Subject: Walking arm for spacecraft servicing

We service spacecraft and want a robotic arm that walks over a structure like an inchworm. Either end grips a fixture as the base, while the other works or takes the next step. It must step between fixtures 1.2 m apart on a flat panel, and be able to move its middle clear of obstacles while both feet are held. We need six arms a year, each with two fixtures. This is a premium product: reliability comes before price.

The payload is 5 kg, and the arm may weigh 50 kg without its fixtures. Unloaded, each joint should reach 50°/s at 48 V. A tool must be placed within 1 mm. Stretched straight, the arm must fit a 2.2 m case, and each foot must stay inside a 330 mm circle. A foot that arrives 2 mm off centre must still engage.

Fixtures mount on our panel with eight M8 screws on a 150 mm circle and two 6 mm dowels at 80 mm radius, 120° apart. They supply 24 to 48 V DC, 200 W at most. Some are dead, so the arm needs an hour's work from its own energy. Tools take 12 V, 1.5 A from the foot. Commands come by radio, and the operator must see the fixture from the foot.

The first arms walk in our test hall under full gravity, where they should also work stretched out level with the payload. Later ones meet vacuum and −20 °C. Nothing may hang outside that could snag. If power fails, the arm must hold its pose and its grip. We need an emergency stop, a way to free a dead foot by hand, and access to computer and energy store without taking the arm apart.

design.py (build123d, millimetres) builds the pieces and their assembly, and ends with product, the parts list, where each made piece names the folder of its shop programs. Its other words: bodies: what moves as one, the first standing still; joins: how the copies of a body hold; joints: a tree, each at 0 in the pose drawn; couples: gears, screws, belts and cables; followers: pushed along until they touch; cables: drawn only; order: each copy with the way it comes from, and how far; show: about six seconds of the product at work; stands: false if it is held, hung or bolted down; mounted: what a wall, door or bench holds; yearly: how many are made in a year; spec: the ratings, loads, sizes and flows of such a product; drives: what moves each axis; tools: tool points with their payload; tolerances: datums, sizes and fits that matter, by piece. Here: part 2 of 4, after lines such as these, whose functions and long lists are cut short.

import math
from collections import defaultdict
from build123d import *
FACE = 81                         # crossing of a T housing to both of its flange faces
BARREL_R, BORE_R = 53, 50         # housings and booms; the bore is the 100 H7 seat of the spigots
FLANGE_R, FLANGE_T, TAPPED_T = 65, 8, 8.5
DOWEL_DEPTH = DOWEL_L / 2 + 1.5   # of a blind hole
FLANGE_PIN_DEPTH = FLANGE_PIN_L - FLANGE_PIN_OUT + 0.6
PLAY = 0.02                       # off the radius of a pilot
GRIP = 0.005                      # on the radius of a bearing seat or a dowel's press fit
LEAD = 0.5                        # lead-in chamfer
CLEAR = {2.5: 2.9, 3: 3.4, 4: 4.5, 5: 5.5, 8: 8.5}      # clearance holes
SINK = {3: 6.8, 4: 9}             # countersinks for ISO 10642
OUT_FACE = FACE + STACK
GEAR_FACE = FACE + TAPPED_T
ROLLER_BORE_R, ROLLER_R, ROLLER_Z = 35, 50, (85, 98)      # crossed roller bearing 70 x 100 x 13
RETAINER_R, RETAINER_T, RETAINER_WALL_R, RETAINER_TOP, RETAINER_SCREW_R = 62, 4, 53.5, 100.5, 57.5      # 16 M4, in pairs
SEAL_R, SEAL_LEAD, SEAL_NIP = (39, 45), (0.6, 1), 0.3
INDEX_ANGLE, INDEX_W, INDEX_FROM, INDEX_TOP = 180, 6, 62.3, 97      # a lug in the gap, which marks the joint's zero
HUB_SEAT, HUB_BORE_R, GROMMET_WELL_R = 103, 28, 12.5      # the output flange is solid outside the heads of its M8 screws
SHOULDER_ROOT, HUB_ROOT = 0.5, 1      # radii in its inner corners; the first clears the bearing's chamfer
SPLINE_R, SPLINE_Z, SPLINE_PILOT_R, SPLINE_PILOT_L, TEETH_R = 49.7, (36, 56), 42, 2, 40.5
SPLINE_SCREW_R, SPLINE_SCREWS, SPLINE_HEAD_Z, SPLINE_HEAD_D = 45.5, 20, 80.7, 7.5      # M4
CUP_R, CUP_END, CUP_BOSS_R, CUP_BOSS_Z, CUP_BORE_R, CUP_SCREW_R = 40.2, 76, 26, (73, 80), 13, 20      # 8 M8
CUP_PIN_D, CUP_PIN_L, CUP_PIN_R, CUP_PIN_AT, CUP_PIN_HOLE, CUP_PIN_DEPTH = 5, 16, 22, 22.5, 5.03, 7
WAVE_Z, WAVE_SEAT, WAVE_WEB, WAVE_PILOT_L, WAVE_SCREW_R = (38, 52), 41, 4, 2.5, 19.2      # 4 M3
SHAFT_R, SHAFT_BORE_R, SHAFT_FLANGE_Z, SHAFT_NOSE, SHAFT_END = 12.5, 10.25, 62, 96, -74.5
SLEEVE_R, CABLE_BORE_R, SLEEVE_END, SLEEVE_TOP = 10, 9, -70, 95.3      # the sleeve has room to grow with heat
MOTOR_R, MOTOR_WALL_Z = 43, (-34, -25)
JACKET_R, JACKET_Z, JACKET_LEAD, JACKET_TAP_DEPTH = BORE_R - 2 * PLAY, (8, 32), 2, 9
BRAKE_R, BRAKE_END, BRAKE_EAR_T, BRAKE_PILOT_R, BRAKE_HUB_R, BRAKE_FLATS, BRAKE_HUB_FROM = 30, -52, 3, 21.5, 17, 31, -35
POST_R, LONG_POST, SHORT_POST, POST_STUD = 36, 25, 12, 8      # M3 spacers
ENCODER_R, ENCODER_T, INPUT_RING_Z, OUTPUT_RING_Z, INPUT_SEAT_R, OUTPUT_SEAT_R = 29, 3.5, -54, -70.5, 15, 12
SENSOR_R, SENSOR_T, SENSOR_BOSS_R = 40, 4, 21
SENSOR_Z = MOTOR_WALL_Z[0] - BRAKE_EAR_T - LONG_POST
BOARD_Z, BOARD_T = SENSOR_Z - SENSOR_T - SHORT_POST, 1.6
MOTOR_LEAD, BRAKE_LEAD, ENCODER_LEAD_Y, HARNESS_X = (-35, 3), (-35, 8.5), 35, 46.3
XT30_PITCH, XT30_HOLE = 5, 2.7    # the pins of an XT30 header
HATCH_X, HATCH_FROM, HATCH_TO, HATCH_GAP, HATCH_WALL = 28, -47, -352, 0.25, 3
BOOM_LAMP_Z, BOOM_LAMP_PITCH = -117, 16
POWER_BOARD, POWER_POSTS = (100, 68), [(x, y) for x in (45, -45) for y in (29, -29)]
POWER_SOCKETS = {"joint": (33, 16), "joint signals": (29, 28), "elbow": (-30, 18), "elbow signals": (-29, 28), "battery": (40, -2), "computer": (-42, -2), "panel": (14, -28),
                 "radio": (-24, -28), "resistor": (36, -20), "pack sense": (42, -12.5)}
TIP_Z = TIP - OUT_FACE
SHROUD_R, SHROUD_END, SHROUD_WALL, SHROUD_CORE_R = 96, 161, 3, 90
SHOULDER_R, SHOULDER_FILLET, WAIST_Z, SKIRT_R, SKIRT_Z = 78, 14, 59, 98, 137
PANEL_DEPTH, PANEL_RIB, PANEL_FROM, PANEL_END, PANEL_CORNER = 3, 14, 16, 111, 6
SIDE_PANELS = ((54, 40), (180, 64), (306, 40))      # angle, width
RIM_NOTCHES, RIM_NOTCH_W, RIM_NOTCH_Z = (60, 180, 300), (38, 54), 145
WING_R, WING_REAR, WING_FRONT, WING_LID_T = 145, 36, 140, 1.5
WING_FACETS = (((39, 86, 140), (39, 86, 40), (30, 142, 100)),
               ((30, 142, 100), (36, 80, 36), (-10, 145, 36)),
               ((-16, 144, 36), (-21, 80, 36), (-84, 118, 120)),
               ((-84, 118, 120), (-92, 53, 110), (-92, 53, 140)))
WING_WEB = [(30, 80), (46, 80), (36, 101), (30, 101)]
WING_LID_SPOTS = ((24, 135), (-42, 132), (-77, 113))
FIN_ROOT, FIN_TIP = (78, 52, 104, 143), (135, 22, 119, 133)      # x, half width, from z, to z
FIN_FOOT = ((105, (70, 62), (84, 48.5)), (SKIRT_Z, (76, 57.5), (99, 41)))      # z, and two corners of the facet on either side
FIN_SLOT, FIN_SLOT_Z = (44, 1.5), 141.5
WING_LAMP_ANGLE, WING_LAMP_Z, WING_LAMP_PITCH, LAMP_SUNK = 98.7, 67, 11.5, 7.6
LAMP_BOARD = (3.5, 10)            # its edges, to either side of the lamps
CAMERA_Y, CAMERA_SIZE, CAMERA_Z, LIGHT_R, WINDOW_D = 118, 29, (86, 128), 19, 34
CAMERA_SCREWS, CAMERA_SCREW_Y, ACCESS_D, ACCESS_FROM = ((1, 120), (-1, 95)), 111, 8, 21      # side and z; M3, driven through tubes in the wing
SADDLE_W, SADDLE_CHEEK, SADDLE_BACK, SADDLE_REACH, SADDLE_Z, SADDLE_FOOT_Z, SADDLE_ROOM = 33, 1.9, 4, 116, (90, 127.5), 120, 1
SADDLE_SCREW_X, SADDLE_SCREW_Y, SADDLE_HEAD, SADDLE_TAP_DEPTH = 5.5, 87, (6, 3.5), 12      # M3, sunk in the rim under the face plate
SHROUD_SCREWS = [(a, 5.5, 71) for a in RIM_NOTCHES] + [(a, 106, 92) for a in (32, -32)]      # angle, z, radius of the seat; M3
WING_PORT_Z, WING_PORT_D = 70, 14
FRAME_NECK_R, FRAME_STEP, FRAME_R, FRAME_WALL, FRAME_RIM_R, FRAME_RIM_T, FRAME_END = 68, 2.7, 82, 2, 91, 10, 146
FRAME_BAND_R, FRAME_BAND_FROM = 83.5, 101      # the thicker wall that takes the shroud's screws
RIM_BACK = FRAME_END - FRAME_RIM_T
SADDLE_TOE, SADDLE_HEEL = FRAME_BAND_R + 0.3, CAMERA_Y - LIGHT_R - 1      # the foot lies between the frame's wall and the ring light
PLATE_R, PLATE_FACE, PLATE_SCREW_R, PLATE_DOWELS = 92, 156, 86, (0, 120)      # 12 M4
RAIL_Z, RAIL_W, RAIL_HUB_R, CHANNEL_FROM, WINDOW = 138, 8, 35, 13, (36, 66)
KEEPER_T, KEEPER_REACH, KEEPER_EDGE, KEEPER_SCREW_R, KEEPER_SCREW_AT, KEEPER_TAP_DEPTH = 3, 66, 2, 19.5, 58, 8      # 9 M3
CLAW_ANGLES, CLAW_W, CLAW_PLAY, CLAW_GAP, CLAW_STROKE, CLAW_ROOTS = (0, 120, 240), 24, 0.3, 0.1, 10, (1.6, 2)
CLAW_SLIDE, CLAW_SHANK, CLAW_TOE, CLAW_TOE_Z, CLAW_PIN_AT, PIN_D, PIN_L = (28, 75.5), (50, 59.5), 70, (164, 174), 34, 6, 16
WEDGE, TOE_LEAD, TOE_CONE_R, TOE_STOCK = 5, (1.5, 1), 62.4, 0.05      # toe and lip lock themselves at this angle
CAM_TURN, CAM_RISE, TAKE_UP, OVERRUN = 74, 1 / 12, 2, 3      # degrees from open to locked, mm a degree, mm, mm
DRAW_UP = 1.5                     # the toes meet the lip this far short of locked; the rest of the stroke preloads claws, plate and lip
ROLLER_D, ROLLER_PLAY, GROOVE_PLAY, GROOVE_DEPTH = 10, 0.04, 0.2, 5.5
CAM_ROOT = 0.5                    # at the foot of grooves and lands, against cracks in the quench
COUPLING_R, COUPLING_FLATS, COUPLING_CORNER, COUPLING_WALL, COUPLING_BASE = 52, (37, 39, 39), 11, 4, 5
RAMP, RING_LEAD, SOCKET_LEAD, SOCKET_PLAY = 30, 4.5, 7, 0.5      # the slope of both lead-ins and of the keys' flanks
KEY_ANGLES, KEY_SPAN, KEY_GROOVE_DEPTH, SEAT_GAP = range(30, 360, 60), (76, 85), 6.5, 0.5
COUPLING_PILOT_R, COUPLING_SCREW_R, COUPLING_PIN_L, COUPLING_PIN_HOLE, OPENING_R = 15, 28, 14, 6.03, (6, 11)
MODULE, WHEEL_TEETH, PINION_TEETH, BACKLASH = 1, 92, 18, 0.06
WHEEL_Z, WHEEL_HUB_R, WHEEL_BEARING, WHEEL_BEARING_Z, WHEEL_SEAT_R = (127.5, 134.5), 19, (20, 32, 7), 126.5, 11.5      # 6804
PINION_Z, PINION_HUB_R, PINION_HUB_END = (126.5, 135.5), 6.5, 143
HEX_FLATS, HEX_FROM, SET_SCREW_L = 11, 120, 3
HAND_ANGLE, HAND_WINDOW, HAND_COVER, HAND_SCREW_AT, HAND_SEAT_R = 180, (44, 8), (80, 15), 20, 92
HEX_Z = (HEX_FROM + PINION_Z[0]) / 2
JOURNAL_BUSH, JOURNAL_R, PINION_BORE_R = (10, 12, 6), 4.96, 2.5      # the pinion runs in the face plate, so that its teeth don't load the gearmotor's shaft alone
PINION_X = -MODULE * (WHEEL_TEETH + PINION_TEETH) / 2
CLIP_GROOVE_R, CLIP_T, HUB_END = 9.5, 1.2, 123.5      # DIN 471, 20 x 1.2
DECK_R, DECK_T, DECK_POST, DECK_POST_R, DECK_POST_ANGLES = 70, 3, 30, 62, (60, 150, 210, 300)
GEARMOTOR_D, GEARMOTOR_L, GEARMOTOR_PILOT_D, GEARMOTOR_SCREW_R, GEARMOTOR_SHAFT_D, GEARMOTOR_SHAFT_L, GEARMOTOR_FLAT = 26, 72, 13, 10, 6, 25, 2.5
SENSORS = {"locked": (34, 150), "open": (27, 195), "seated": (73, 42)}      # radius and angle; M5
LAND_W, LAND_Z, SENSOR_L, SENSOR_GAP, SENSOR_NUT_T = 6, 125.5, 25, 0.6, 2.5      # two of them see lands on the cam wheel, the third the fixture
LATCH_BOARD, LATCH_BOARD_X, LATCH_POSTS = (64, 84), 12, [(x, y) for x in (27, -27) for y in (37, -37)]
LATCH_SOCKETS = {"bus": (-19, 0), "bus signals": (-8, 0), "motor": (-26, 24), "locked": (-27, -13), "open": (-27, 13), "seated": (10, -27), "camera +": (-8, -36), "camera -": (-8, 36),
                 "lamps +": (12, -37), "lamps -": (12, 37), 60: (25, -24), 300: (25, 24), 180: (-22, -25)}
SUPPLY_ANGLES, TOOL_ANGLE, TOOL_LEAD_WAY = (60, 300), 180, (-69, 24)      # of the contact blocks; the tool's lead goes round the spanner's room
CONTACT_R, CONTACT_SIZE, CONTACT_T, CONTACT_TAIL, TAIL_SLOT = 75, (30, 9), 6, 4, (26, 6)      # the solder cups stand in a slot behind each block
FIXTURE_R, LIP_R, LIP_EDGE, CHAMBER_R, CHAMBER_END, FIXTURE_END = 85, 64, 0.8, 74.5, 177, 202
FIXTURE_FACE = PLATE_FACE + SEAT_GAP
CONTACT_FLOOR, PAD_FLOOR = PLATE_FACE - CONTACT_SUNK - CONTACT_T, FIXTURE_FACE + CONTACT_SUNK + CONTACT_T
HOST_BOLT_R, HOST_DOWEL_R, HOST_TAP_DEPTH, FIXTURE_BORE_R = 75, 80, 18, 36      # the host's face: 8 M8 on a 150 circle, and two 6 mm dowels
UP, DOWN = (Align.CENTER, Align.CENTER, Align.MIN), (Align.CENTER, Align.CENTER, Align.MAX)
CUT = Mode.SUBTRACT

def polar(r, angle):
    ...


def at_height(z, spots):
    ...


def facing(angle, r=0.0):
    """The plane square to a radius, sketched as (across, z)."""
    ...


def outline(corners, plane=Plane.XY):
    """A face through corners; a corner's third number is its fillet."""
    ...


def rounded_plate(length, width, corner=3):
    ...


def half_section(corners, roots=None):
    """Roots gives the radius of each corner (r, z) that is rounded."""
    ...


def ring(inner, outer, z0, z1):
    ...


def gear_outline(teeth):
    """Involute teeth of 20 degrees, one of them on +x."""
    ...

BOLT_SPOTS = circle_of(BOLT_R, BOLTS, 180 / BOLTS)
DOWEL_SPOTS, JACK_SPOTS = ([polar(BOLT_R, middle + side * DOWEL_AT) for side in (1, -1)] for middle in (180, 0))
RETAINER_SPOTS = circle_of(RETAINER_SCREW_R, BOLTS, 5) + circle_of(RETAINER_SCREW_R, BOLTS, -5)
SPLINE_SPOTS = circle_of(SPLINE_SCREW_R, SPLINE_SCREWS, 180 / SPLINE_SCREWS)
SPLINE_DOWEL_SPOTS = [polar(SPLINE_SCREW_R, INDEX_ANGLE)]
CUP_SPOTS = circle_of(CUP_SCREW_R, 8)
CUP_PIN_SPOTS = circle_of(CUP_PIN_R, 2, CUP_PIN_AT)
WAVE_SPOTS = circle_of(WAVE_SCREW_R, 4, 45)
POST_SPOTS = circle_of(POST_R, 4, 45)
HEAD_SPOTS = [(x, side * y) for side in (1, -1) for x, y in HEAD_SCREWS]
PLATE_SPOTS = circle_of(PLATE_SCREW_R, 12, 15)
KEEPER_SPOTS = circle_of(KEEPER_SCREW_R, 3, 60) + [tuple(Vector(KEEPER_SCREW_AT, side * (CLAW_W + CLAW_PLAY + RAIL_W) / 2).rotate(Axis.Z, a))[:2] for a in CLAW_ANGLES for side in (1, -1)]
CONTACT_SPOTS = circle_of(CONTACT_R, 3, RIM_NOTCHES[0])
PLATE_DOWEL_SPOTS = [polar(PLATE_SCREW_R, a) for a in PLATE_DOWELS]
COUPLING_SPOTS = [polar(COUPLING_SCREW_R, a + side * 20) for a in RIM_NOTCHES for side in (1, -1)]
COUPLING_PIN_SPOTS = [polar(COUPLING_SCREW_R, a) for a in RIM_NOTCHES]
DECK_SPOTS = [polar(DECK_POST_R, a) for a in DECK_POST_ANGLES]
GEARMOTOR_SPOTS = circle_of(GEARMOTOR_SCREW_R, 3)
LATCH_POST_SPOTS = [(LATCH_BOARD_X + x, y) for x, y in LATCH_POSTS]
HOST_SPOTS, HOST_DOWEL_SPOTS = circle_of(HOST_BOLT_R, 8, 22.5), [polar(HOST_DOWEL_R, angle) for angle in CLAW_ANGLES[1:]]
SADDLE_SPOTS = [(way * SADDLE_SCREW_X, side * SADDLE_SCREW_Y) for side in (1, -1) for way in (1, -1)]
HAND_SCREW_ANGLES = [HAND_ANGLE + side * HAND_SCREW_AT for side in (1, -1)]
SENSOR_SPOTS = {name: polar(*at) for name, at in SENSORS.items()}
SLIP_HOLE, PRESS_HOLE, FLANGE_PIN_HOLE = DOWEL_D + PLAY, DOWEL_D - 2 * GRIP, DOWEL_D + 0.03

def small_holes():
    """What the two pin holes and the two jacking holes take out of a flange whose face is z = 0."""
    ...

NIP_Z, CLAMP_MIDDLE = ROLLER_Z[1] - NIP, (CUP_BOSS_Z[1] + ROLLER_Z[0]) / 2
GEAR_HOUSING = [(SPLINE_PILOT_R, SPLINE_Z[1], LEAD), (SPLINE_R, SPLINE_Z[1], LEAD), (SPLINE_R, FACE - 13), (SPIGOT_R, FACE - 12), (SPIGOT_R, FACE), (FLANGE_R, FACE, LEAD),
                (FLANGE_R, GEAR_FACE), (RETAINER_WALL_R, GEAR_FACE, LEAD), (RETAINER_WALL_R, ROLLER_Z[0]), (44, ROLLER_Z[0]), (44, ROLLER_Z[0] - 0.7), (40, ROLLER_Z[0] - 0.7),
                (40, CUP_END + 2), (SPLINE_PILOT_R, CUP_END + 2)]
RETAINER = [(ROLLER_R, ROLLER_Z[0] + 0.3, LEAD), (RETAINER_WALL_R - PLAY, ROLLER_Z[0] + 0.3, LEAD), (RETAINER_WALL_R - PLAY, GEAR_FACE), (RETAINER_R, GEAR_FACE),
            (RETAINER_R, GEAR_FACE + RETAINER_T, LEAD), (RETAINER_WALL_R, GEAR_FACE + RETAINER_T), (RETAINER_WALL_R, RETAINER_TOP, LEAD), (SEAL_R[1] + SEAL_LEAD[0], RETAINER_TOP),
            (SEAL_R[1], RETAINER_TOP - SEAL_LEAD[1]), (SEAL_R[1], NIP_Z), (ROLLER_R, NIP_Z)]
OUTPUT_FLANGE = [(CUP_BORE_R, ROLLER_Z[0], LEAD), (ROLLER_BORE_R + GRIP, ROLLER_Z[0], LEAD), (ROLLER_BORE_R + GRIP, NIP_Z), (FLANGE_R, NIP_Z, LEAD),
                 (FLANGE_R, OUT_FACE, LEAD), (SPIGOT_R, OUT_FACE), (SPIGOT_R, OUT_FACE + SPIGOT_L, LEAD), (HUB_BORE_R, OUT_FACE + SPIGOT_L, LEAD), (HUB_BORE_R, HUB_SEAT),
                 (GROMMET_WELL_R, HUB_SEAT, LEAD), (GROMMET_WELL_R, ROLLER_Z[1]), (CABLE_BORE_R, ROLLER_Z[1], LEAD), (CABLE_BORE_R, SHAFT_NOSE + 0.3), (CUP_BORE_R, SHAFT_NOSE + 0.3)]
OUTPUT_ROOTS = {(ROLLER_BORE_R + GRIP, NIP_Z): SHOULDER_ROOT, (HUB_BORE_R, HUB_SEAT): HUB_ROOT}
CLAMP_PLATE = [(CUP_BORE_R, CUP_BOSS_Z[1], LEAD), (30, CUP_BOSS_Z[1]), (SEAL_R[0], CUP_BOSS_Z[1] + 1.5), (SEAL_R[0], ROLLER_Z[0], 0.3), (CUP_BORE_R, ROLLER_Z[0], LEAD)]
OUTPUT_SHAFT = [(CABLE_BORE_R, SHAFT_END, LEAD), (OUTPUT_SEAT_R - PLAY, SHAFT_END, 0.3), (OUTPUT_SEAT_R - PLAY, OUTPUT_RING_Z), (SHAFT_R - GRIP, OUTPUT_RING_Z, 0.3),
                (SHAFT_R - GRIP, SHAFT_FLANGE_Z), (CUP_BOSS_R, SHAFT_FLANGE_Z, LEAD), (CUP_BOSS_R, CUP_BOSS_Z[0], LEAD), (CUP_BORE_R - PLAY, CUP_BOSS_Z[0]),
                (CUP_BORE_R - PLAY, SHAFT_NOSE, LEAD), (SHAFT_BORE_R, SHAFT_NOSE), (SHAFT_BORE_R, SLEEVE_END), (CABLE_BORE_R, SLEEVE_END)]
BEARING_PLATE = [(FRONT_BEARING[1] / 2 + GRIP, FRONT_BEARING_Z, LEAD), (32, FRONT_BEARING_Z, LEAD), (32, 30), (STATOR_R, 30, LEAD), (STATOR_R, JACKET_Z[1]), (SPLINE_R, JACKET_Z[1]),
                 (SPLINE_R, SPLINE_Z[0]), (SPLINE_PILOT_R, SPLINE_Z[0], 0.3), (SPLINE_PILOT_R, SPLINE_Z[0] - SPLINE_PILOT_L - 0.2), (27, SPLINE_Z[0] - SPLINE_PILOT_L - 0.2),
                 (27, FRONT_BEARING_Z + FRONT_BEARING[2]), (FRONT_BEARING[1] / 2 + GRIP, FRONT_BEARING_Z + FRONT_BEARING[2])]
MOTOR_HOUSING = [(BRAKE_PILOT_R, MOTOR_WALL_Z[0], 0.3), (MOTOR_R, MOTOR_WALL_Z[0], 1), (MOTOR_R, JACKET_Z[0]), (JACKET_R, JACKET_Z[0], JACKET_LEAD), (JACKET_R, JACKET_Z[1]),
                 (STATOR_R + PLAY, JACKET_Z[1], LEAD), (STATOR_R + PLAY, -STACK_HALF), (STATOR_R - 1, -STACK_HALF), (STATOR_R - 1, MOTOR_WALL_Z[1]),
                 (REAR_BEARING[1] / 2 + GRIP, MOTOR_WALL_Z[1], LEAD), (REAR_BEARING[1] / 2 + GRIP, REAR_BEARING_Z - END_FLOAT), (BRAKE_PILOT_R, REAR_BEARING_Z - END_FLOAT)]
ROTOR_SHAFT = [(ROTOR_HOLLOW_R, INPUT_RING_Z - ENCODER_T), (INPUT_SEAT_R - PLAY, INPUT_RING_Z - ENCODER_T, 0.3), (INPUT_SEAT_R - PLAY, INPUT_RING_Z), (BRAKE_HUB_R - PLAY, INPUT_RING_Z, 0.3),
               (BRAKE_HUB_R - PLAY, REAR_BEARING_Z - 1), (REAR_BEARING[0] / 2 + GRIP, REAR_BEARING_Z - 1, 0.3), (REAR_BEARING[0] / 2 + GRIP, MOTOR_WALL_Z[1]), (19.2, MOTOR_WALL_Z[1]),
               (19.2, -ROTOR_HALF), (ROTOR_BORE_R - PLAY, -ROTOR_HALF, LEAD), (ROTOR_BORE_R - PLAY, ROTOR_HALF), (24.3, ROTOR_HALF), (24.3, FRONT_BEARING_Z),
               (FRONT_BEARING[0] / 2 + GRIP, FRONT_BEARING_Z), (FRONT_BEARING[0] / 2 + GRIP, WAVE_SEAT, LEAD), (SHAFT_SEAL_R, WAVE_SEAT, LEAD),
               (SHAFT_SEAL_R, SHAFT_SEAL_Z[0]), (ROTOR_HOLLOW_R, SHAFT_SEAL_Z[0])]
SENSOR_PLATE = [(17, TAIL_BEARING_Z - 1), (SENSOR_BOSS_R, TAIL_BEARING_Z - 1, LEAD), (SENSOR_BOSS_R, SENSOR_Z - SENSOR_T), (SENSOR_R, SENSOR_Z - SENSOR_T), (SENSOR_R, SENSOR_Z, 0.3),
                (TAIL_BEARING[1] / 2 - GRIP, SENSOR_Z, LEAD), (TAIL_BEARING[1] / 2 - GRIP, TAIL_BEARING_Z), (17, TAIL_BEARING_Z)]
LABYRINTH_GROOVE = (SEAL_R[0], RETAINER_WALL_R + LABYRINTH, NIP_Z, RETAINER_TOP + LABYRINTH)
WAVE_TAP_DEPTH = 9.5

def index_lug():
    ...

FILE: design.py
def make_gear_housing():
    with BuildPart() as housing:
        revolve(half_section(GEAR_HOUSING), Axis.Z)
        extrude(Plane.XY.offset(GEAR_FACE) * index_lug(), INDEX_TOP - GEAR_FACE, dir=(0, 0, 1))
        with Locations(*at_height(SPLINE_HEAD_Z, SPLINE_SPOTS)):
            Cylinder(CLEAR[4] / 2, SPLINE_HEAD_Z - SPLINE_Z[1], align=DOWN, mode=CUT)
            Cylinder(SPLINE_HEAD_D / 2, ROLLER_Z[0] - SPLINE_HEAD_Z, align=UP, mode=CUT)
        for spots, d, depth in ((BOLT_SPOTS, 5, TAPPED_T), (RETAINER_SPOTS, 4, TAPPED_T), (DOWEL_SPOTS, PRESS_HOLE, FLANGE_PIN_DEPTH)):
            with Locations(*at_height(FACE, spots)):
                Cylinder(d / 2, depth, align=UP, mode=CUT)
        with Locations(*at_height(SPLINE_Z[1], SPLINE_DOWEL_SPOTS)):
            Cylinder(PRESS_HOLE / 2, DOWEL_DEPTH, align=UP, mode=CUT)
    return housing.part


def make_bearing_retainer():
    with BuildPart() as retainer:
        revolve(half_section(RETAINER), Axis.Z)
        with Locations(*at_height(GEAR_FACE, RETAINER_SPOTS)):
            Cylinder(CLEAR[4] / 2, RETAINER_T, align=UP, mode=CUT)
    return retainer.part


def make_output_flange():
    inner, outer, mouth, floor = LABYRINTH_GROOVE
    with BuildPart() as flange:
        revolve(half_section(OUTPUT_FLANGE, OUTPUT_ROOTS), Axis.Z)
        revolve(outline([(inner, mouth), (outer, mouth), (outer, floor, HUB_ROOT), (inner, floor, HUB_ROOT)], Plane.XZ), Axis.Z, mode=CUT)
        revolve(half_section([(SEAL_R[0] - LEAD, NIP_Z), (SEAL_R[0], NIP_Z), (SEAL_R[0], NIP_Z + LEAD)]), Axis.Z, mode=CUT)
        with Locations(*at_height(ROLLER_Z[0], CUP_SPOTS)):
            Cylinder(CLEAR[8] / 2, HUB_SEAT - ROLLER_Z[0], align=UP, mode=CUT)
        with Locations(*at_height(ROLLER_Z[0], CUP_PIN_SPOTS)):
            Cylinder(CUP_PIN_HOLE / 2, CUP_PIN_DEPTH, align=UP, mode=CUT)
        for spots, d, depth in ((BOLT_SPOTS, 5, TAPPED_T), (DOWEL_SPOTS, PRESS_HOLE, FLANGE_PIN_DEPTH)):
            with Locations(*at_height(OUT_FACE, spots)):
                Cylinder(d / 2, depth, align=DOWN, mode=CUT)
    return flange.part


def make_clamp_plate():
    with BuildPart() as plate:
        revolve(half_section(CLAMP_PLATE), Axis.Z)
        for spots, d in ((CUP_SPOTS, CLEAR[8]), (CUP_PIN_SPOTS, CUP_PIN_D - 2 * GRIP)):
            with Locations(*at_height(CUP_BOSS_Z[1], spots)):
                Cylinder(d / 2, ROLLER_Z[0] - CUP_BOSS_Z[1], align=UP, mode=CUT)
    return plate.part


def make_output_shaft():
    with BuildPart() as shaft:
        revolve(half_section(OUTPUT_SHAFT), Axis.Z)
        with Locations(*at_height(SHAFT_FLANGE_Z, CUP_SPOTS)):
            Cylinder(8 / 2, CUP_BOSS_Z[0] - SHAFT_FLANGE_Z, align=UP, mode=CUT)
    return shaft.part


def make_cable_sleeve():
    with BuildPart() as sleeve:
        revolve(ring(CABLE_BORE_R, SLEEVE_R, SLEEVE_END, SLEEVE_TOP), Axis.Z)
    return sleeve.part


def make_bearing_plate():
    with BuildPart() as plate:
        revolve(half_section(BEARING_PLATE), Axis.Z)
        with Locations(*at_height(JACKET_Z[1], SPLINE_SPOTS)):
            Cylinder(CLEAR[4] / 2, SPLINE_Z[0] - JACKET_Z[1], align=UP, mode=CUT)
    return plate.part


def make_motor_housing():
    with BuildPart() as housing:
        revolve(half_section(MOTOR_HOUSING), Axis.Z)
        with Locations(*at_height(JACKET_Z[1], SPLINE_SPOTS)):
            Cylinder(4 / 2, JACKET_TAP_DEPTH, align=DOWN, mode=CUT)
        for spots, d in ((POST_SPOTS, 3), ([MOTOR_LEAD], 6)):
            with Locations(*at_height(MOTOR_WALL_Z[0], spots)):
                Cylinder(d / 2, MOTOR_WALL_Z[1] - MOTOR_WALL_Z[0], align=UP, mode=CUT)
    return housing.part


def make_rotor_shaft():
    with BuildPart() as shaft:
        revolve(half_section(ROTOR_SHAFT), Axis.Z)
        with Locations(*[(0, side * (BRAKE_FLATS / 2 + 5), BRAKE_HUB_FROM) for side in (1, -1)]):      # flats for the brake hub
            Box(2 * BRAKE_HUB_R, 10, BRAKE_HUB_FROM - INPUT_RING_Z, align=DOWN, mode=CUT)
        with Locations(*at_height(WAVE_SEAT, WAVE_SPOTS)):
            Cylinder(3 / 2, WAVE_TAP_DEPTH, align=DOWN, mode=CUT)
    return shaft.part


def lead_notch(flip=1):
    """The way past a round plate for the leads of motor and brake."""
    x, low, high = MOTOR_LEAD[0] + 3.5, MOTOR_LEAD[1] - 3.5, BRAKE_LEAD[1] + 3.5
    return outline([(x, flip * low, 3.2), (x, flip * high, 3.2), (-SENSOR_R - 5, flip * high), (-SENSOR_R - 5, flip * low)])


def make_sensor_plate():
    back = SENSOR_Z - SENSOR_T
    with BuildPart() as plate:
        revolve(half_section(SENSOR_PLATE), Axis.Z)
        extrude(Plane.XY.offset(back) * lead_notch(), SENSOR_T, dir=(0, 0, 1), mode=CUT)
        for spots, d in ((POST_SPOTS, CLEAR[3]), (HEAD_SPOTS, 2.5), ([(0, ENCODER_LEAD_Y)], 6)):
            with Locations(*at_height(back, spots)):
                Cylinder(d / 2, SENSOR_T, align=UP, mode=CUT)
    return plate.part


# ================================================================ boards, bare
def driver_outline():
    with BuildSketch() as shape:
        Circle(SENSOR_R)
        Circle(CABLE_BORE_R, mode=CUT)
        add(lead_notch(-1), mode=CUT)
        with Locations((0, ENCODER_LEAD_Y + 4), (0, -ENCODER_LEAD_Y - 4)):
            SlotCenterToCenter(8, 5, rotation=90, mode=CUT)
    return shape.sketch


def lamp_outline(pitch):
    near, far = LAMP_BOARD
    return outline([(-pitch - near, -near, 1), (pitch + near, -near, 1), (pitch + near, far, 1), (-pitch - near, far, 1)])


def bare_board(shape, holes=()):
    with BuildPart() as board:
        extrude(shape, BOARD_T, dir=(0, 0, 1))
        if holes:
            with Locations(*holes):
                Cylinder(3.2 / 2, BOARD_T, align=UP, mode=CUT)
    return board.part


def make_driver_board():
    return bare_board(driver_outline(), POST_SPOTS)


def make_power_board():
    with BuildPart() as board:
        add(bare_board(rounded_plate(*POWER_BOARD), POWER_POSTS))
        with Locations(POWER_SOCKETS["battery"]), GridLocations(0, XT30_PITCH, 1, 2):
            Cylinder(XT30_HOLE / 2, BOARD_T, align=UP, mode=CUT)
    return board.part


def make_radio_power_board():
    """The power board of boom A differs from that of boom B only in its copper and its sockets."""
    return make_power_board()


def make_latch_board():
    with BuildPart() as board:
        add(bare_board(rounded_plate(*LATCH_BOARD), LATCH_POSTS))
        with Locations(*[LATCH_SOCKETS[angle] for angle in SUPPLY_ANGLES]), GridLocations(XT30_PITCH, 0, 2, 1):
            Cylinder(XT30_HOLE / 2, BOARD_T, align=UP, mode=CUT)
    return board.part


def make_wing_lamp_board():
    return bare_board(lamp_outline(WING_LAMP_PITCH))


def make_boom_lamp_board():
    return bare_board(lamp_outline(BOOM_LAMP_PITCH))


# ================================================================ effector skin
def wing_body(inset=0.0):
    """The wing on the +y side as a solid; with an inset, the room in it."""
    with BuildPart() as wing:
        with Locations((0, 0, WING_REAR + inset)):
            Cylinder(WING_R - inset, WING_FRONT - WING_REAR, rotation=(0, 0, -90), align=UP)
        split(bisect_by=Plane.ZX.offset(20), keep=Keep.TOP)
        for a, b, c in WING_FACETS:
            normal = (Vector(b) - Vector(a)).cross(Vector(c) - Vector(a))
            split(bisect_by=Plane(a, z_dir=normal).offset(-inset), keep=Keep.BOTTOM)
    return wing.part


def shroud_section():
    return outline([(0, 0.5), (SHOULDER_R, 0.5, SHOULDER_FILLET), (SHROUD_R, WAIST_Z), (SHROUD_R, PANEL_END), (SKIRT_R, SKIRT_Z), (SKIRT_R, SHROUD_END), (0, SHROUD_END)], Plane.XZ)


def wing():
    """The hollow wing with its bosses for lid and lamps, and the tubes that lead a key to the camera's screws."""
    with BuildPart() as room:
        add(wing_body(SHROUD_WALL))
        revolve(shroud_section(), Axis.Z, mode=CUT)
        with Locations(*at_height(WING_FRONT, WING_LID_SPOTS)):
            Cylinder(5, 12, align=DOWN, mode=CUT)
        for side, z in CAMERA_SCREWS:
            with Locations(Plane((side * ACCESS_FROM, CAMERA_SCREW_Y, z), z_dir=(side, 0, 0))):
                Cylinder(ACCESS_D / 2 + 1.5, WING_R, align=UP, mode=CUT)
        with Locations(facing(WING_LAMP_ANGLE, WING_R - LAMP_SUNK + 1)), Locations((0, WING_LAMP_Z)):
            Box(8, 2 * WING_LAMP_PITCH + 8, LAMP_SUNK, align=UP, mode=CUT)
    with BuildPart() as part:
        add(wing_body())
        extrude(outline(WING_WEB, Plane.XY.offset(WING_FRONT)), WING_FRONT - WAIST_Z, dir=(0, 0, -1))
        add(room.part, mode=CUT)
        with Locations(*at_height(WING_FRONT, WING_LID_SPOTS)):
            Cylinder(2.3 / 2, 10, align=DOWN, mode=CUT)
        for side, z in CAMERA_SCREWS:
            with Locations(Plane((side * ACCESS_FROM, CAMERA_SCREW_Y, z), z_dir=(side, 0, 0))):
                Cylinder(ACCESS_D / 2, WING_R, align=UP, mode=CUT)
        with Locations(facing(WING_LAMP_ANGLE, WING_R - LAMP_SUNK + 1)), Locations((0, WING_LAMP_Z)), GridLocations(0, WING_LAMP_PITCH, 1, 3):
            Cylinder(5.2 / 2, LAMP_SUNK, align=UP, mode=CUT)
    return part.part


def fin_body(inset=0.0):
    sections = []
    for x, half, z0, z1 in (FIN_ROOT, FIN_TIP):
        half, z0, z1 = half - inset, z0 + inset, z1 - inset
        sections.append(outline([(4 - half, z0), (half - 4, z0), (half, z1 - 4), (half - 2, z1), (2 - half, z1), (-half, z1 - 4)], Plane.YZ.offset(x - inset)))
    with BuildPart() as fin:
        loft(sections, ruled=True)
    return fin.part


def fin_foot():
    with BuildPart() as foot:
        loft([outline([root, ridge, (ridge[0], -ridge[1]), (root[0], -root[1])], Plane.XY.offset(z)) for z, root, ridge in FIN_FOOT], ruled=True)
    return foot.part


def panel(corners, angle):
    """What a recessed panel takes out of the shroud."""
    with BuildPart() as recess:
        extrude(outline([(*corner, PANEL_CORNER) for corner in corners], facing(angle)), WING_R, dir=polar(1, angle))
        revolve(outline([(0, 0.5), (SHOULDER_R - PANEL_DEPTH, 0.5), (SHROUD_R - PANEL_DEPTH, WAIST_Z), (SHROUD_R - PANEL_DEPTH, SHROUD_END), (0, SHROUD_END)], Plane.XZ), Axis.Z, mode=CUT)
    return recess.part

def make_shroud():
    low, high = (r / 2 - PANEL_RIB / 2 for r in (SHOULDER_R + 5, SHROUD_R))
    floor, mouth = (w / 2 for w in RIM_NOTCH_W)
    front_r, neck_r = SHROUD_R - SHROUD_WALL, FRAME_NECK_R + 0.2
    with BuildPart() as room:
        revolve(half_section([(0, 0), (FLANGE_R + 0.3, 0), (FLANGE_R + 0.3, FRAME_STEP), (neck_r, FRAME_STEP), (neck_r, 11), (75.5, 12), (SHROUD_CORE_R, WAIST_Z),
                              (SHROUD_CORE_R, PANEL_END + 2), (front_r, PANEL_END + 5), (front_r, SHROUD_END), (0, SHROUD_END)]), Axis.Z)
        for angle, z, seat in SHROUD_SCREWS[3:]:
            with Locations(facing(angle, FRAME_BAND_R + 0.2)), Locations((0, z)):
                Cylinder(4.5, SHROUD_R, align=UP, mode=CUT)
    with BuildPart() as shroud:
        revolve(shroud_section(), Axis.Z)
        add([panel([(-low, PANEL_FROM), (low, PANEL_FROM), (high, WAIST_Z - 1), (-high, WAIST_Z - 1)], angle) for angle in range(30, 360, 60)], mode=CUT)
        add([panel([(-w / 2, WAIST_Z + 1.5), (w / 2, WAIST_Z + 1.5), (w / 2, PANEL_END), (-w / 2, PANEL_END)], angle) for angle, w in SIDE_PANELS], mode=CUT)
        right = wing()
        add([right, right.mirror(Plane.XZ), fin_body(), fin_foot()])
        add([room.part, fin_body(SHROUD_WALL)], mode=CUT)
        with Locations(facing(0, SKIRT_R - 1)), Locations((0, FIN_SLOT_Z)):
            Box(*FIN_SLOT, SHROUD_WALL, align=UP, mode=CUT)
        for angle in RIM_NOTCHES:
            extrude(outline([(-floor, RIM_NOTCH_Z, 5), (floor, RIM_NOTCH_Z, 5), (mouth, SHROUD_END), (-mouth, SHROUD_END)], facing(angle)), WING_R, dir=polar(1, angle), mode=CUT)
        for angle, z, seat in SHROUD_SCREWS:
            with Locations(facing(angle, seat)), Locations((0, z)):
                Cylinder(6.2 / 2, 25, align=UP, mode=CUT)
                Cylinder(CLEAR[3] / 2, 12, align=DOWN, mode=CUT)
        with Locations(Plane.XZ), Locations((0, WING_PORT_Z)):
            Cylinder(WING_PORT_D / 2, 2 * SHROUD_R + 2, mode=CUT)
        with Locations((0, 0, SADDLE_FOOT_Z - SADDLE_ROOM)):
            Box(SADDLE_W + 2 * SADDLE_ROOM, 2 * (SKIRT_R + SADDLE_ROOM), RIM_BACK - SADDLE_FOOT_Z + 2 * SADDLE_ROOM, align=UP, mode=CUT)
        extrude(hand_opening(HATCH_GAP), WING_R, dir=polar(1, HAND_ANGLE), mode=CUT)
    return shroud.part


def hand_opening(gap=0.0):
    return facing(HAND_ANGLE) * Pos(0, HEX_Z) * rounded_plate(*(size + 2 * gap for size in HAND_COVER), PANEL_CORNER + gap)


def make_release_cover():
    """Lies flush in the shroud over the spanner's window, and stands on the frame on two bosses."""
    with BuildPart() as skin:
        revolve(shroud_section(), Axis.Z)
        Cylinder(SHROUD_R - SHROUD_WALL, 2 * SHROUD_END, mode=CUT)
    with BuildPart() as cover:
        extrude(hand_opening(), WING_R, dir=polar(1, HAND_ANGLE))
        add(skin.part, mode=Mode.INTERSECT)
        with Locations(*[facing(angle, HAND_SEAT_R) for angle in HAND_SCREW_ANGLES]), Locations((0, HEX_Z)):
            Cylinder(4.5, HAND_SEAT_R - FRAME_R, align=DOWN)
            Cylinder(4.5, SHROUD_WALL, align=UP)
            Cylinder(6.2 / 2, 25, align=UP, mode=CUT)
            Cylinder(CLEAR[3] / 2, 12, align=DOWN, mode=CUT)
        Cylinder(FRAME_BAND_R, 2 * SHROUD_END, mode=CUT)
    return cover.part


def make_camera_saddle():
    """A channel round the camera, with a foot behind the frame's rim; on the +y side."""
    (low, high), seat = SADDLE_Z, CAMERA_Y - CAMERA_SIZE / 2
    with BuildPart() as saddle:
        extrude(outline([(SADDLE_TOE, SADDLE_FOOT_Z), (seat - SADDLE_BACK, SADDLE_FOOT_Z), (seat - SADDLE_BACK, low), (SADDLE_REACH, low), (SADDLE_REACH, high),
                         (SADDLE_HEEL, high), (SADDLE_HEEL, RIM_BACK), (SADDLE_TOE, RIM_BACK)], Plane.YZ), SADDLE_W / 2, both=True)
        with Locations((0, seat, low)):
            Box(SADDLE_W - 2 * SADDLE_CHEEK, CAMERA_SIZE, high - low, align=(Align.CENTER, Align.MIN, Align.MIN), mode=CUT)
        with Locations(Plane.YZ), Locations(*[(CAMERA_SCREW_Y, z) for side, z in CAMERA_SCREWS]):
            Cylinder(CLEAR[3] / 2, SADDLE_W, mode=CUT)
        with Locations(*at_height(RIM_BACK, SADDLE_SPOTS[:2])):
            Cylinder(3 / 2, SADDLE_TAP_DEPTH, align=DOWN, mode=CUT)
    return saddle.part


def wing_lid_outline():
    with BuildSketch() as shape:
        add(Pos(0, 0, -WING_FRONT) * wing_body().faces().sort_by(Axis.Z)[-1])
        Circle(SKIRT_R + 0.3, mode=CUT)
        with Locations((0, CAMERA_Y)):
            Circle(WINDOW_D / 2, mode=CUT)
        with Locations(*WING_LID_SPOTS):
            Circle(3.2 / 2, mode=CUT)
    return shape.sketch


def make_wing_lid():
    with BuildPart() as lid:
        extrude(wing_lid_outline(), WING_LID_T, dir=(0, 0, 1))
    return lid.part


# ================================================================ latch
def lip_back(r):
    """The height of the cone behind the fixture's lip."""
    return CLAW_TOE_Z[0] + (r - LIP_R) * math.tan(math.radians(WEDGE))


FRAME_BORE_R = FRAME_R - FRAME_WALL
LATCH_FRAME = [(BORE_R, 0, LEAD), (FLANGE_R, 0, LEAD), (FLANGE_R, FRAME_STEP), (FRAME_NECK_R, FRAME_STEP, 0.3), (FRAME_NECK_R, 14), (FRAME_R, WAIST_Z), (FRAME_R, FRAME_BAND_FROM),
               (FRAME_BAND_R, FRAME_BAND_FROM, LEAD), (FRAME_BAND_R, RIM_BACK), (FRAME_RIM_R, RIM_BACK, LEAD), (FRAME_RIM_R, FRAME_END, LEAD),
               (FRAME_BORE_R, FRAME_END, LEAD), (FRAME_BORE_R, WAIST_Z), (FRAME_NECK_R - FRAME_WALL, 14), (FRAME_NECK_R - FRAME_WALL, FLANGE_T), (BORE_R, FLANGE_T)]
WHEEL_BEARING_TOP, RING_FLOOR, WHEEL_R, PINION_R = WHEEL_BEARING_Z + WHEEL_BEARING[2], PLATE_FACE + COUPLING_BASE, MODULE * (WHEEL_TEETH / 2 + 1), MODULE * (PINION_TEETH / 2 + 1)
SLOPE = math.tan(math.radians(RAMP))
FACE_PLATE = [(OPENING_R[0], HUB_END), (WHEEL_BEARING[0] / 2 + GRIP, HUB_END, 0.3), (WHEEL_BEARING[0] / 2 + GRIP, WHEEL_BEARING_TOP), (WHEEL_SEAT_R, WHEEL_BEARING_TOP), (WHEEL_SEAT_R, RAIL_Z),
              (FRAME_BORE_R - 0.05, RAIL_Z, LEAD), (FRAME_BORE_R - 0.05, FRAME_END), (PLATE_R, FRAME_END), (PLATE_R, PLATE_FACE, LEAD), (COUPLING_PILOT_R - PLAY, PLATE_FACE),
              (COUPLING_PILOT_R - PLAY, RING_FLOOR, LEAD), (OPENING_R[1], RING_FLOOR, 1), (OPENING_R[1], PLATE_FACE - 3), (OPENING_R[0], PLATE_FACE - 6)]
CLIP_GROOVE = (CLIP_GROOVE_R, WHEEL_BEARING[0], WHEEL_BEARING_Z - CLIP_T - 0.1, WHEEL_BEARING_Z)
COUPLING = [(COUPLING_PILOT_R, PLATE_FACE, LEAD), (COUPLING_R, PLATE_FACE), (COUPLING_R, TIP_Z), (COUPLING_PILOT_R, TIP_Z)]
FIXTURE = [(LIP_R, FIXTURE_FACE, 1.5), (FIXTURE_R, FIXTURE_FACE, 1), (FIXTURE_R, FIXTURE_END, 1), (FIXTURE_BORE_R, FIXTURE_END), (FIXTURE_BORE_R, CHAMBER_END), (CHAMBER_R, CHAMBER_END),
           (CHAMBER_R, lip_back(CHAMBER_R)), (LIP_R + LIP_EDGE, lip_back(LIP_R + LIP_EDGE)), (LIP_R, lip_back(LIP_R + LIP_EDGE) - LIP_EDGE)]
WHEEL_BLANK = [(WHEEL_BEARING[1] / 2 - GRIP, LAND_Z, LEAD), (WHEEL_R, LAND_Z), (WHEEL_R, WHEEL_Z[1]), (14.5, WHEEL_Z[1]), (14.5, WHEEL_BEARING_TOP), (WHEEL_BEARING[1] / 2 - GRIP, WHEEL_BEARING_TOP)]
JOURNAL_END, BUSH_DEPTH = FRAME_END + JOURNAL_BUSH[2], JOURNAL_BUSH[2] + 1
PINION_BLANK = [(PINION_BORE_R, HEX_FROM), (PINION_HUB_R, HEX_FROM, 1), (PINION_HUB_R, PINION_Z[0]), (PINION_R, PINION_Z[0]), (PINION_R, PINION_Z[1]), (PINION_HUB_R, PINION_Z[1]), (PINION_HUB_R, PINION_HUB_END, LEAD),
                (JOURNAL_R, PINION_HUB_END), (JOURNAL_R, JOURNAL_END, LEAD), (PINION_BORE_R, JOURNAL_END)]
GROOVE_FLOOR, KEEPER_Z = WHEEL_Z[1] - GROOVE_DEPTH, RAIL_Z - KEEPER_T
ROLLER_BORE, ROLLER_SPAN = PIN_D + ROLLER_PLAY, (GROOVE_FLOOR + 0.3, KEEPER_Z - 0.3)
CAM_ROLLER = [(ROLLER_BORE / 2, ROLLER_SPAN[0]), (ROLLER_D / 2, ROLLER_SPAN[0], 0.3), (ROLLER_D / 2, ROLLER_SPAN[1], 0.3), (ROLLER_BORE / 2, ROLLER_SPAN[1])]
FRAME_TAP_DEPTH, COUPLING_TAP_DEPTH = 8, 14.5


def hand_window():
    with BuildSketch(facing(HAND_ANGLE)) as window, Locations((0, HEX_Z)):
        SlotOverall(*HAND_WINDOW)
    return window.sketch


def make_latch_frame():
    with BuildPart() as frame:
        revolve(half_section(LATCH_FRAME), Axis.Z)
        with Locations(*BOLT_SPOTS):
            Cylinder(CLEAR[5] / 2, FLANGE_T, align=UP, mode=CUT)
        add(Rot(180, 0, 0) * small_holes(), mode=CUT)
        for spots, d in ((PLATE_SPOTS, 4), (PLATE_DOWEL_SPOTS, PRESS_HOLE)):
            with Locations(*at_height(FRAME_END, spots)):
                Cylinder(d / 2, FRAME_RIM_T, align=DOWN, mode=CUT)
        for angle, z, seat in SHROUD_SCREWS:
            with Locations(facing(angle, FRAME_BAND_R if z > WAIST_Z else FRAME_NECK_R)), Locations((0, z)):
                Cylinder(3 / 2, FRAME_TAP_DEPTH, align=DOWN, mode=CUT)
        with Locations(Plane.XZ), Locations((0, WING_PORT_Z)):
            Cylinder(WING_PORT_D / 2, 2 * SHROUD_R, mode=CUT)
        with Locations(*at_height(FRAME_END, SADDLE_SPOTS)):
            CounterBoreHole(CLEAR[3] / 2, SADDLE_HEAD[0] / 2, SADDLE_HEAD[1], FRAME_RIM_T)
        extrude(hand_window(), FRAME_RIM_R, dir=polar(1, HAND_ANGLE), mode=CUT)
        with Locations(*[facing(angle, FRAME_BAND_R) for angle in HAND_SCREW_ANGLES]), Locations((0, HEX_Z)):
            Cylinder(3 / 2, FRAME_TAP_DEPTH, align=DOWN, mode=CUT)
    return frame.part


def guide_rails():
    """What stands on the back of the face plate: a hub, and two rails for each claw."""
    half = (CLAW_W + CLAW_PLAY) / 2
    with BuildSketch() as rails:
        Circle(RAIL_HUB_R)
        with PolarLocations(PLATE_R / 2, 3):
            Rectangle(PLATE_R, 2 * (half + RAIL_W))
        fillet([v for v in rails.vertices() if abs(math.hypot(v.X, v.Y) - RAIL_HUB_R) < 0.01], 6.5)
        with PolarLocations(0, 3):
            add(outline([(CHANNEL_FROM, -half, 4.5), (PLATE_R + 1, -half), (PLATE_R + 1, half), (CHANNEL_FROM, half, 4.5)]), mode=CUT)
    return rails.sketch


def claw_windows():
    with BuildSketch() as windows:
        with PolarLocations(sum(WINDOW) / 2, 3):
            RectangleRounded(WINDOW[1] - WINDOW[0], CLAW_W + CLAW_PLAY, 3.2)
    return windows.sketch


def contact_pockets(size=CONTACT_SIZE):
    with BuildSketch() as pockets:
        with PolarLocations(CONTACT_R, 3, RIM_NOTCHES[0]):
            SlotOverall(size[0] + 0.2, size[1] + 0.2, rotation=90)
    return pockets.sketch


def key_half(z):
    """Half the width of a key, and of its groove, at a height."""
    return (FIXTURE_FACE + KEY_GROOVE_DEPTH - z) * SLOPE


def make_face_plate():
    section = [(side * key_half(z), z) for side, z in ((-1, PLATE_FACE), (1, PLATE_FACE), (1, RING_FLOOR), (-1, RING_FLOOR))]
    with BuildPart() as relief:
        with Locations((0, 0, RAIL_Z)):
            Cylinder(PLATE_R, FRAME_END - RAIL_Z, align=UP)
        extrude(Plane.XY.offset(RAIL_Z) * guide_rails(), FRAME_END - RAIL_Z, dir=(0, 0, 1), mode=CUT)
    with BuildPart() as plate:
        revolve(half_section(FACE_PLATE), Axis.Z)
        revolve(ring(*CLIP_GROOVE), Axis.Z, mode=CUT)
        add(relief.part, mode=CUT)
        for angle in KEY_ANGLES:
            extrude(outline(section, facing(angle, KEY_SPAN[0])), KEY_SPAN[1] - KEY_SPAN[0], dir=polar(1, angle))
        front, thick = Plane.XY.offset(PLATE_FACE), PLATE_FACE - FRAME_END
        for shape, depth in ((claw_windows(), thick), (contact_pockets(), PLATE_FACE - CONTACT_FLOOR), (contact_pockets(TAIL_SLOT), thick)):
            extrude(front * shape, depth, dir=(0, 0, -1), mode=CUT)
        for spots, d, depth in ((COUPLING_SPOTS, 5, COUPLING_TAP_DEPTH), (COUPLING_PIN_SPOTS, PIN_D - 2 * GRIP, PLATE_FACE - RAIL_Z), (DECK_SPOTS, 3, thick),
                                (PLATE_DOWEL_SPOTS, SLIP_HOLE, thick), ([SENSOR_SPOTS["seated"]], 5, thick)):
            with Locations(*at_height(PLATE_FACE, spots)):
                Cylinder(d / 2, depth, align=DOWN, mode=CUT)
        with Locations(*at_height(PLATE_FACE, PLATE_SPOTS)):
            CounterSinkHole(CLEAR[4] / 2, SINK[4] / 2, thick, 90)
        with Locations(*at_height(RAIL_Z, KEEPER_SPOTS)):
            Cylinder(3 / 2, KEEPER_TAP_DEPTH, align=UP, mode=CUT)
        with Locations((PINION_X, 0, FRAME_END)):
            Cylinder(JOURNAL_BUSH[1] / 2, BUSH_DEPTH, align=UP, mode=CUT)
    return plate.part


def keeper_outline():
    """Three arms that close the claws' channels, each with a slot for the pin."""
    with BuildSketch() as shape:
        Circle(RAIL_HUB_R)
        with PolarLocations(KEEPER_REACH / 2, 3):
            RectangleRounded(KEEPER_REACH, CLAW_W + 2 * (RAIL_W + KEEPER_EDGE), 3)
        Circle(WHEEL_SEAT_R + 0.2, mode=CUT)
        with PolarLocations(CLAW_PIN_AT + (OVERRUN - CLAW_STROKE) / 2, 3):
            SlotCenterToCenter(CLAW_STROKE + OVERRUN, PIN_D + 1, mode=CUT)
    return shape.sketch


def make_claw_keeper():
    with BuildPart() as keeper:
        extrude(keeper_outline(), KEEPER_T, dir=(0, 0, 1))
        with Locations(*[Plane((x, y, 0), z_dir=(0, 0, -1)) for x, y in KEEPER_SPOTS]):
            CounterSinkHole(CLEAR[3] / 2, SINK[3] / 2, KEEPER_T, 90)
    return keeper.part


def lobes(grow=0.0):
    """Three lobes, with a flat behind each claw. The deeper flat is a key: supply and tool contacts can't change places."""
    with BuildSketch() as shape:
        Circle(COUPLING_R + grow)
        with Locations(*[Location(polar(flat + grow + 10, angle), angle) for angle, flat in zip(CLAW_ANGLES, COUPLING_FLATS)]):
            Rectangle(20, 2 * COUPLING_R, mode=CUT)
        fillet([v for v in shape.vertices()], COUPLING_CORNER + grow)
    return shape.sketch


def make_coupling_ring():
    shoulder = TIP_Z - RING_LEAD
    with BuildPart() as coupling:
        extrude(Plane.XY.offset(PLATE_FACE) * lobes(), shoulder - PLATE_FACE, dir=(0, 0, 1))
        extrude(Plane.XY.offset(shoulder) * lobes(), RING_LEAD, taper=RAMP)
        revolve(half_section([(r + 1, *rest) if r == COUPLING_R else (r, *rest) for r, *rest in COUPLING]), Axis.Z, mode=Mode.INTERSECT)
        extrude(Plane.XY.offset(RING_FLOOR) * lobes(-COUPLING_WALL), TIP_Z - RING_FLOOR, dir=(0, 0, 1), mode=CUT)
        for spots, d in ((COUPLING_SPOTS, CLEAR[5]), (COUPLING_PIN_SPOTS, COUPLING_PIN_HOLE)):
            with Locations(*at_height(RING_FLOOR, spots)):
                Cylinder(d / 2, COUPLING_BASE, align=DOWN, mode=CUT)
    return coupling.part


KEY_GROOVE_FROM = KEY_SPAN[0] - 1


def key_groove():
    """A V along x that is open at the rim, and ends in the cone of its cutter."""
    half, above = key_half(PLATE_FACE), FIXTURE_FACE + KEY_GROOVE_DEPTH
    with BuildPart() as groove:
        extrude(outline([(-half, PLATE_FACE), (half, PLATE_FACE), (0, above)], facing(0, KEY_GROOVE_FROM)), FIXTURE_R + 1 - KEY_GROOVE_FROM, dir=(1, 0, 0))
        revolve(outline([(0, PLATE_FACE), (half, PLATE_FACE), (0, above)], facing(0, KEY_GROOVE_FROM)), Axis((KEY_GROOVE_FROM, 0, 0), (0, 0, 1)), 180)
    return groove.part


def make_fixture():
    with BuildPart() as fixture:
        revolve(half_section(FIXTURE), Axis.Z)
        mouth, front = Plane.XY.offset(CHAMBER_END), Plane.XY.offset(PLATE_FACE)
        extrude(mouth * lobes(SOCKET_PLAY + SOCKET_LEAD * SLOPE), SOCKET_LEAD, taper=RAMP, mode=CUT)
        extrude(mouth * lobes(SOCKET_PLAY), FIXTURE_END - CHAMBER_END, dir=(0, 0, 1), mode=CUT)
        add([key_groove().rotate(Axis.Z, angle) for angle in KEY_ANGLES], mode=CUT)
        for shape, depth in ((contact_pockets(), PAD_FLOOR - PLATE_FACE), (contact_pockets(TAIL_SLOT), CHAMBER_END - PLATE_FACE)):
            extrude(front * shape, depth, dir=(0, 0, 1), mode=CUT)
        for spots, d, depth in ((CONTACT_SPOTS, TAIL_SLOT[1], FIXTURE_END - CHAMBER_END), (HOST_DOWEL_SPOTS, PIN_D, FIXTURE_END - PLATE_FACE), (HOST_SPOTS, 8, HOST_TAP_DEPTH)):
            with Locations(*at_height(FIXTURE_END, spots)):
                Cylinder(d / 2, depth, align=DOWN, mode=CUT)
    return fixture.part


def toe_face(r):
    """The height of the cone on which a locked claw bears, before it is stretched."""
    return lip_back(r - DRAW_UP)


def toe_under(x):
    """The height of the wedge under a claw's toe, before it is crowned."""
    return toe_face(x) - TOE_STOCK


def claw_outline(throat_r=CLAW_ROOTS[0], back_r=CLAW_ROOTS[1]):
    """A C that spans face plate and lip; the wedge under its toe draws them together. Sketched as (radius, z)."""
    (tail, nose), (back, throat), top = CLAW_SLIDE, CLAW_SHANK, CLAW_TOE_Z[1]
    sole, ball = RAIL_Z + CLAW_GAP, CLAW_TOE - TOE_LEAD[0]
    return outline([(tail, sole, 1), (nose, sole, 1), (nose, FRAME_END, 1), (throat, FRAME_END, throat_r), (throat, toe_under(throat), throat_r), (ball, toe_under(ball)),
                    (CLAW_TOE, toe_under(CLAW_TOE) + TOE_LEAD[1]), (CLAW_TOE, top, 3), (back, top, 6), (back, FRAME_END, back_r), (tail, FRAME_END, 1)])


TOE_CONE = [(r, toe_face(r)) for r in (TOE_CONE_R, CHAMBER_R)]      # the toe is crowned to the lip's cone, and bears over its whole width


def make_claw():
    with BuildPart() as claw:
        extrude(Plane.XZ * claw_outline(), CLAW_W / 2, both=True)
        revolve(half_section(TOE_CONE + [(r, z - 1) for r, z in TOE_CONE[::-1]]).rotate(Axis.Z, 180), Axis.Z, mode=CUT)
        with Locations((CLAW_PIN_AT, 0, FRAME_END)):
            Cylinder(PIN_D / 2 - GRIP, FRAME_END - RAIL_Z, align=DOWN, mode=CUT)
    return claw.part


def make_cam_roller():
    return turned(CAM_ROLLER)


def cam_groove():
    """Two arcs, the slow and the fast part of the stroke. The roller bears on the inner wall."""
    at = lambda stroke, angle: polar(CLAW_PIN_AT + GROOVE_PLAY / 2 + stroke, angle)
    with BuildLine() as path:
        slow = ThreePointArc(*[at(stroke, -stroke / CAM_RISE) for stroke in (OVERRUN, 0, -TAKE_UP)])
        TangentArc(slow @ 1, at(-CLAW_STROKE - GROOVE_PLAY, CAM_TURN), tangent=slow % 1)
    with BuildSketch() as groove:
        SlotArc(path.wire(), ROLLER_D + GROOVE_PLAY)
    return groove.sketch


def wheel_lands():
    """What stands on the wheel's back: its hub, a land that is under its sensor only within the take-up, and one for the open latch."""
    (locked_r, locked), (open_r, opened), half = SENSORS["locked"], SENSORS["open"], TAKE_UP / CAM_RISE - 3
    with BuildSketch() as lands:
        Circle(WHEEL_HUB_R)
        SlotArc(Edge.make_circle(locked_r, start_angle=locked - half, end_angle=locked + half), LAND_W)
        with Locations(polar(open_r, opened + CAM_TURN + 2)):
            Circle(LAND_W / 2)
    return lands.sketch


def make_cam_wheel():
    with BuildPart() as groove:
        extrude(Pos(0, 0, GROOVE_FLOOR) * cam_groove(), GROOVE_DEPTH, dir=(0, 0, 1))
        fillet(groove.edges().group_by(Axis.Z)[0], CAM_ROOT)
    with BuildPart() as wheel:
        extrude(Plane.XY.offset(WHEEL_Z[0]) * gear_outline(WHEEL_TEETH), WHEEL_Z[1] - WHEEL_Z[0], dir=(0, 0, 1))
        extrude(Plane.XY.offset(LAND_Z) * wheel_lands(), WHEEL_Z[0] - LAND_Z, dir=(0, 0, 1))
        back = wheel.faces().filter_by(Plane.XY).filter_by_position(Axis.Z, WHEEL_Z[0] - 0.1, WHEEL_Z[0] + 0.1)[0]
        fillet(back.inner_wires().edges(), CAM_ROOT)
        revolve(half_section([(r + 1, *rest) if r == WHEEL_R else (r, *rest) for r, *rest in WHEEL_BLANK]), Axis.Z, mode=Mode.INTERSECT)
        with PolarLocations(0, len(CLAW_ANGLES)):
            add(groove.part, mode=CUT)
    return wheel.part


def pinion_bore():
    """The 6 mm shaft of the gearmotor, with its flat."""
    with BuildSketch() as bore:
        Circle(GEARMOTOR_SHAFT_D / 2)
        with Locations((GEARMOTOR_FLAT + PLAY, 0)):
            Rectangle(GEARMOTOR_SHAFT_D, GEARMOTOR_SHAFT_D, align=(Align.MIN, Align.CENTER), mode=CUT)
    return bore.sketch


def pinion_hexagon():
    with BuildSketch() as hexagon:
        RegularPolygon(HEX_FLATS / 2, 6, major_radius=False, rotation=30)
    return hexagon.sketch


def make_pinion():
    with BuildPart() as pinion:
        extrude(Plane.XY.offset(PINION_Z[0]) * gear_outline(PINION_TEETH), JOURNAL_END - PINION_Z[0], dir=(0, 0, 1))
        extrude(Plane.XY.offset(HEX_FROM) * pinion_hexagon(), PINION_Z[0] - HEX_FROM, dir=(0, 0, 1))
        revolve(half_section([(r + 1, *rest) if r > PINION_HUB_R else (r, *rest) for r, *rest in PINION_BLANK]), Axis.Z, mode=Mode.INTERSECT)
        extrude(Plane.XY.offset(HEX_FROM) * pinion_bore(), JOURNAL_END - HEX_FROM, dir=(0, 0, 1), mode=CUT)
        with Locations(Plane.YZ), Locations((0, HEX_Z)):
            Cylinder(3 / 2, PINION_HUB_R, align=UP, mode=CUT)
    return pinion.part


DECK_TAPPED, DECK_DRILLED = [(LATCH_POST_SPOTS, 3), ([SENSOR_SPOTS["locked"], SENSOR_SPOTS["open"]], 5)], ([(PINION_X + x, y) for x, y in GEARMOTOR_SPOTS], 3.2)


def deck_outline():
    with BuildSketch() as shape:
        Circle(DECK_R)
        with Locations((LATCH_BOARD_X + 2, 0)):
            RectangleRounded(70, 56, 8, mode=CUT)
        with Locations((PINION_X, 0)):
            Circle(GEARMOTOR_PILOT_D / 2 + 0.1, mode=CUT)
        with Locations(*DECK_SPOTS):
            Circle(CLEAR[3] / 2, mode=CUT)
    return shape.sketch


def make_latch_deck():
    with BuildPart() as deck:
        extrude(deck_outline(), DECK_T, dir=(0, 0, 1))
        for spots, d in (*DECK_TAPPED, DECK_DRILLED):
            with Locations(*spots):
                Cylinder(d / 2, DECK_T, align=UP, mode=CUT)
    return deck.part


# ================================================================ bought parts
def turned(corners):
    with BuildPart() as part:
        revolve(half_section(corners), Axis.Z)
    return part.part


def make_screw(standard, d, length):
    """Cap, button head, countersunk, hexagon, set and tapping screws."""
    key = {2.5: 2, 2.9: 1.5, 3: 2.5, 4: 3, 5: 4, 8: 6}[d]
    tip = [(0, -length), (d / 2, -length, 0.12 * d)]
    if standard == "ISO4762":
        head = {2.5: 4.5, 3: 5.5, 4: 7, 5: 8.5, 8: 13}[d] / 2
        section, top = [*tip, (d / 2, 0), (head, 0), (head, d, 0.09 * d), (0, d)], d
    elif standard == "ISO7380":
        section, top, key = [*tip, (d / 2, 0), (0.95 * d, 0), (0.95 * d, 0.1 * d), (0.75 * d, 0.38 * d), (0.45 * d, 0.55 * d), (0, 0.55 * d)], 0.55 * d, 0.65 * d
    elif standard == "ISO10642":
        section, top, key = [*tip, (d / 2, -0.62 * d), (1.12 * d, 0), (0, 0)], 0, 0.63 * d
    elif standard == "TAPPING":
        section, top = [(0, -length), (0.3, -length), (d / 2, 0.8 * d - length), (d / 2, 0), (0.95 * d, 0), (0.95 * d, 0.48 * d), (0.62 * d, 0.83 * d), (0, 0.83 * d)], 0.83 * d
    else:
        section, top, key = [*tip, (d / 2, 0), (0, 0)], 0, d / 2
    with BuildPart() as screw:
        revolve(half_section(section), Axis.Z)
        with BuildSketch(Plane.XY.offset(top)):
            RegularPolygon(1.6 * d / 2 if standard == "ISO4017" else key / 2, 6, major_radius=False)
        if standard == "ISO4017":
            extrude(amount=0.7 * d)
        else:
            extrude(amount=-0.5 * d, mode=CUT)
    return screw.part


def make_dowel(d, length):
    return turned([(0, 0), (d / 2, 0, d / 10), (d / 2, length, d / 10), (0, length)])


def make_spacer(length):
    """Hexagon spacer, tapped M3 at the top, with a stud below z = 0."""
    with BuildPart() as spacer:
        with BuildSketch():
            RegularPolygon(5.5 / 2, 6, major_radius=False)
        extrude(amount=length)
        Cylinder(3 / 2, POST_STUD, align=DOWN)
        with Locations((0, 0, length)):
            Cylinder(3 / 2, POST_STUD, align=DOWN, mode=CUT)
    return spacer.part


def make_bearing_ring(size, outer):
    bore, outside, width = size
    between, ball = bore / 2 + (outside - bore) * 0.158, (outside - bore) / 8
    edge, race = (outside / 2, between + 0.1) if outer else (bore / 2, between)
    return turned([(edge, 0, 0.3), (edge, width, 0.3), (race, width), (race, width / 2 + ball), (race + ball, width / 2), (race, width / 2 - ball), (race, 0)])
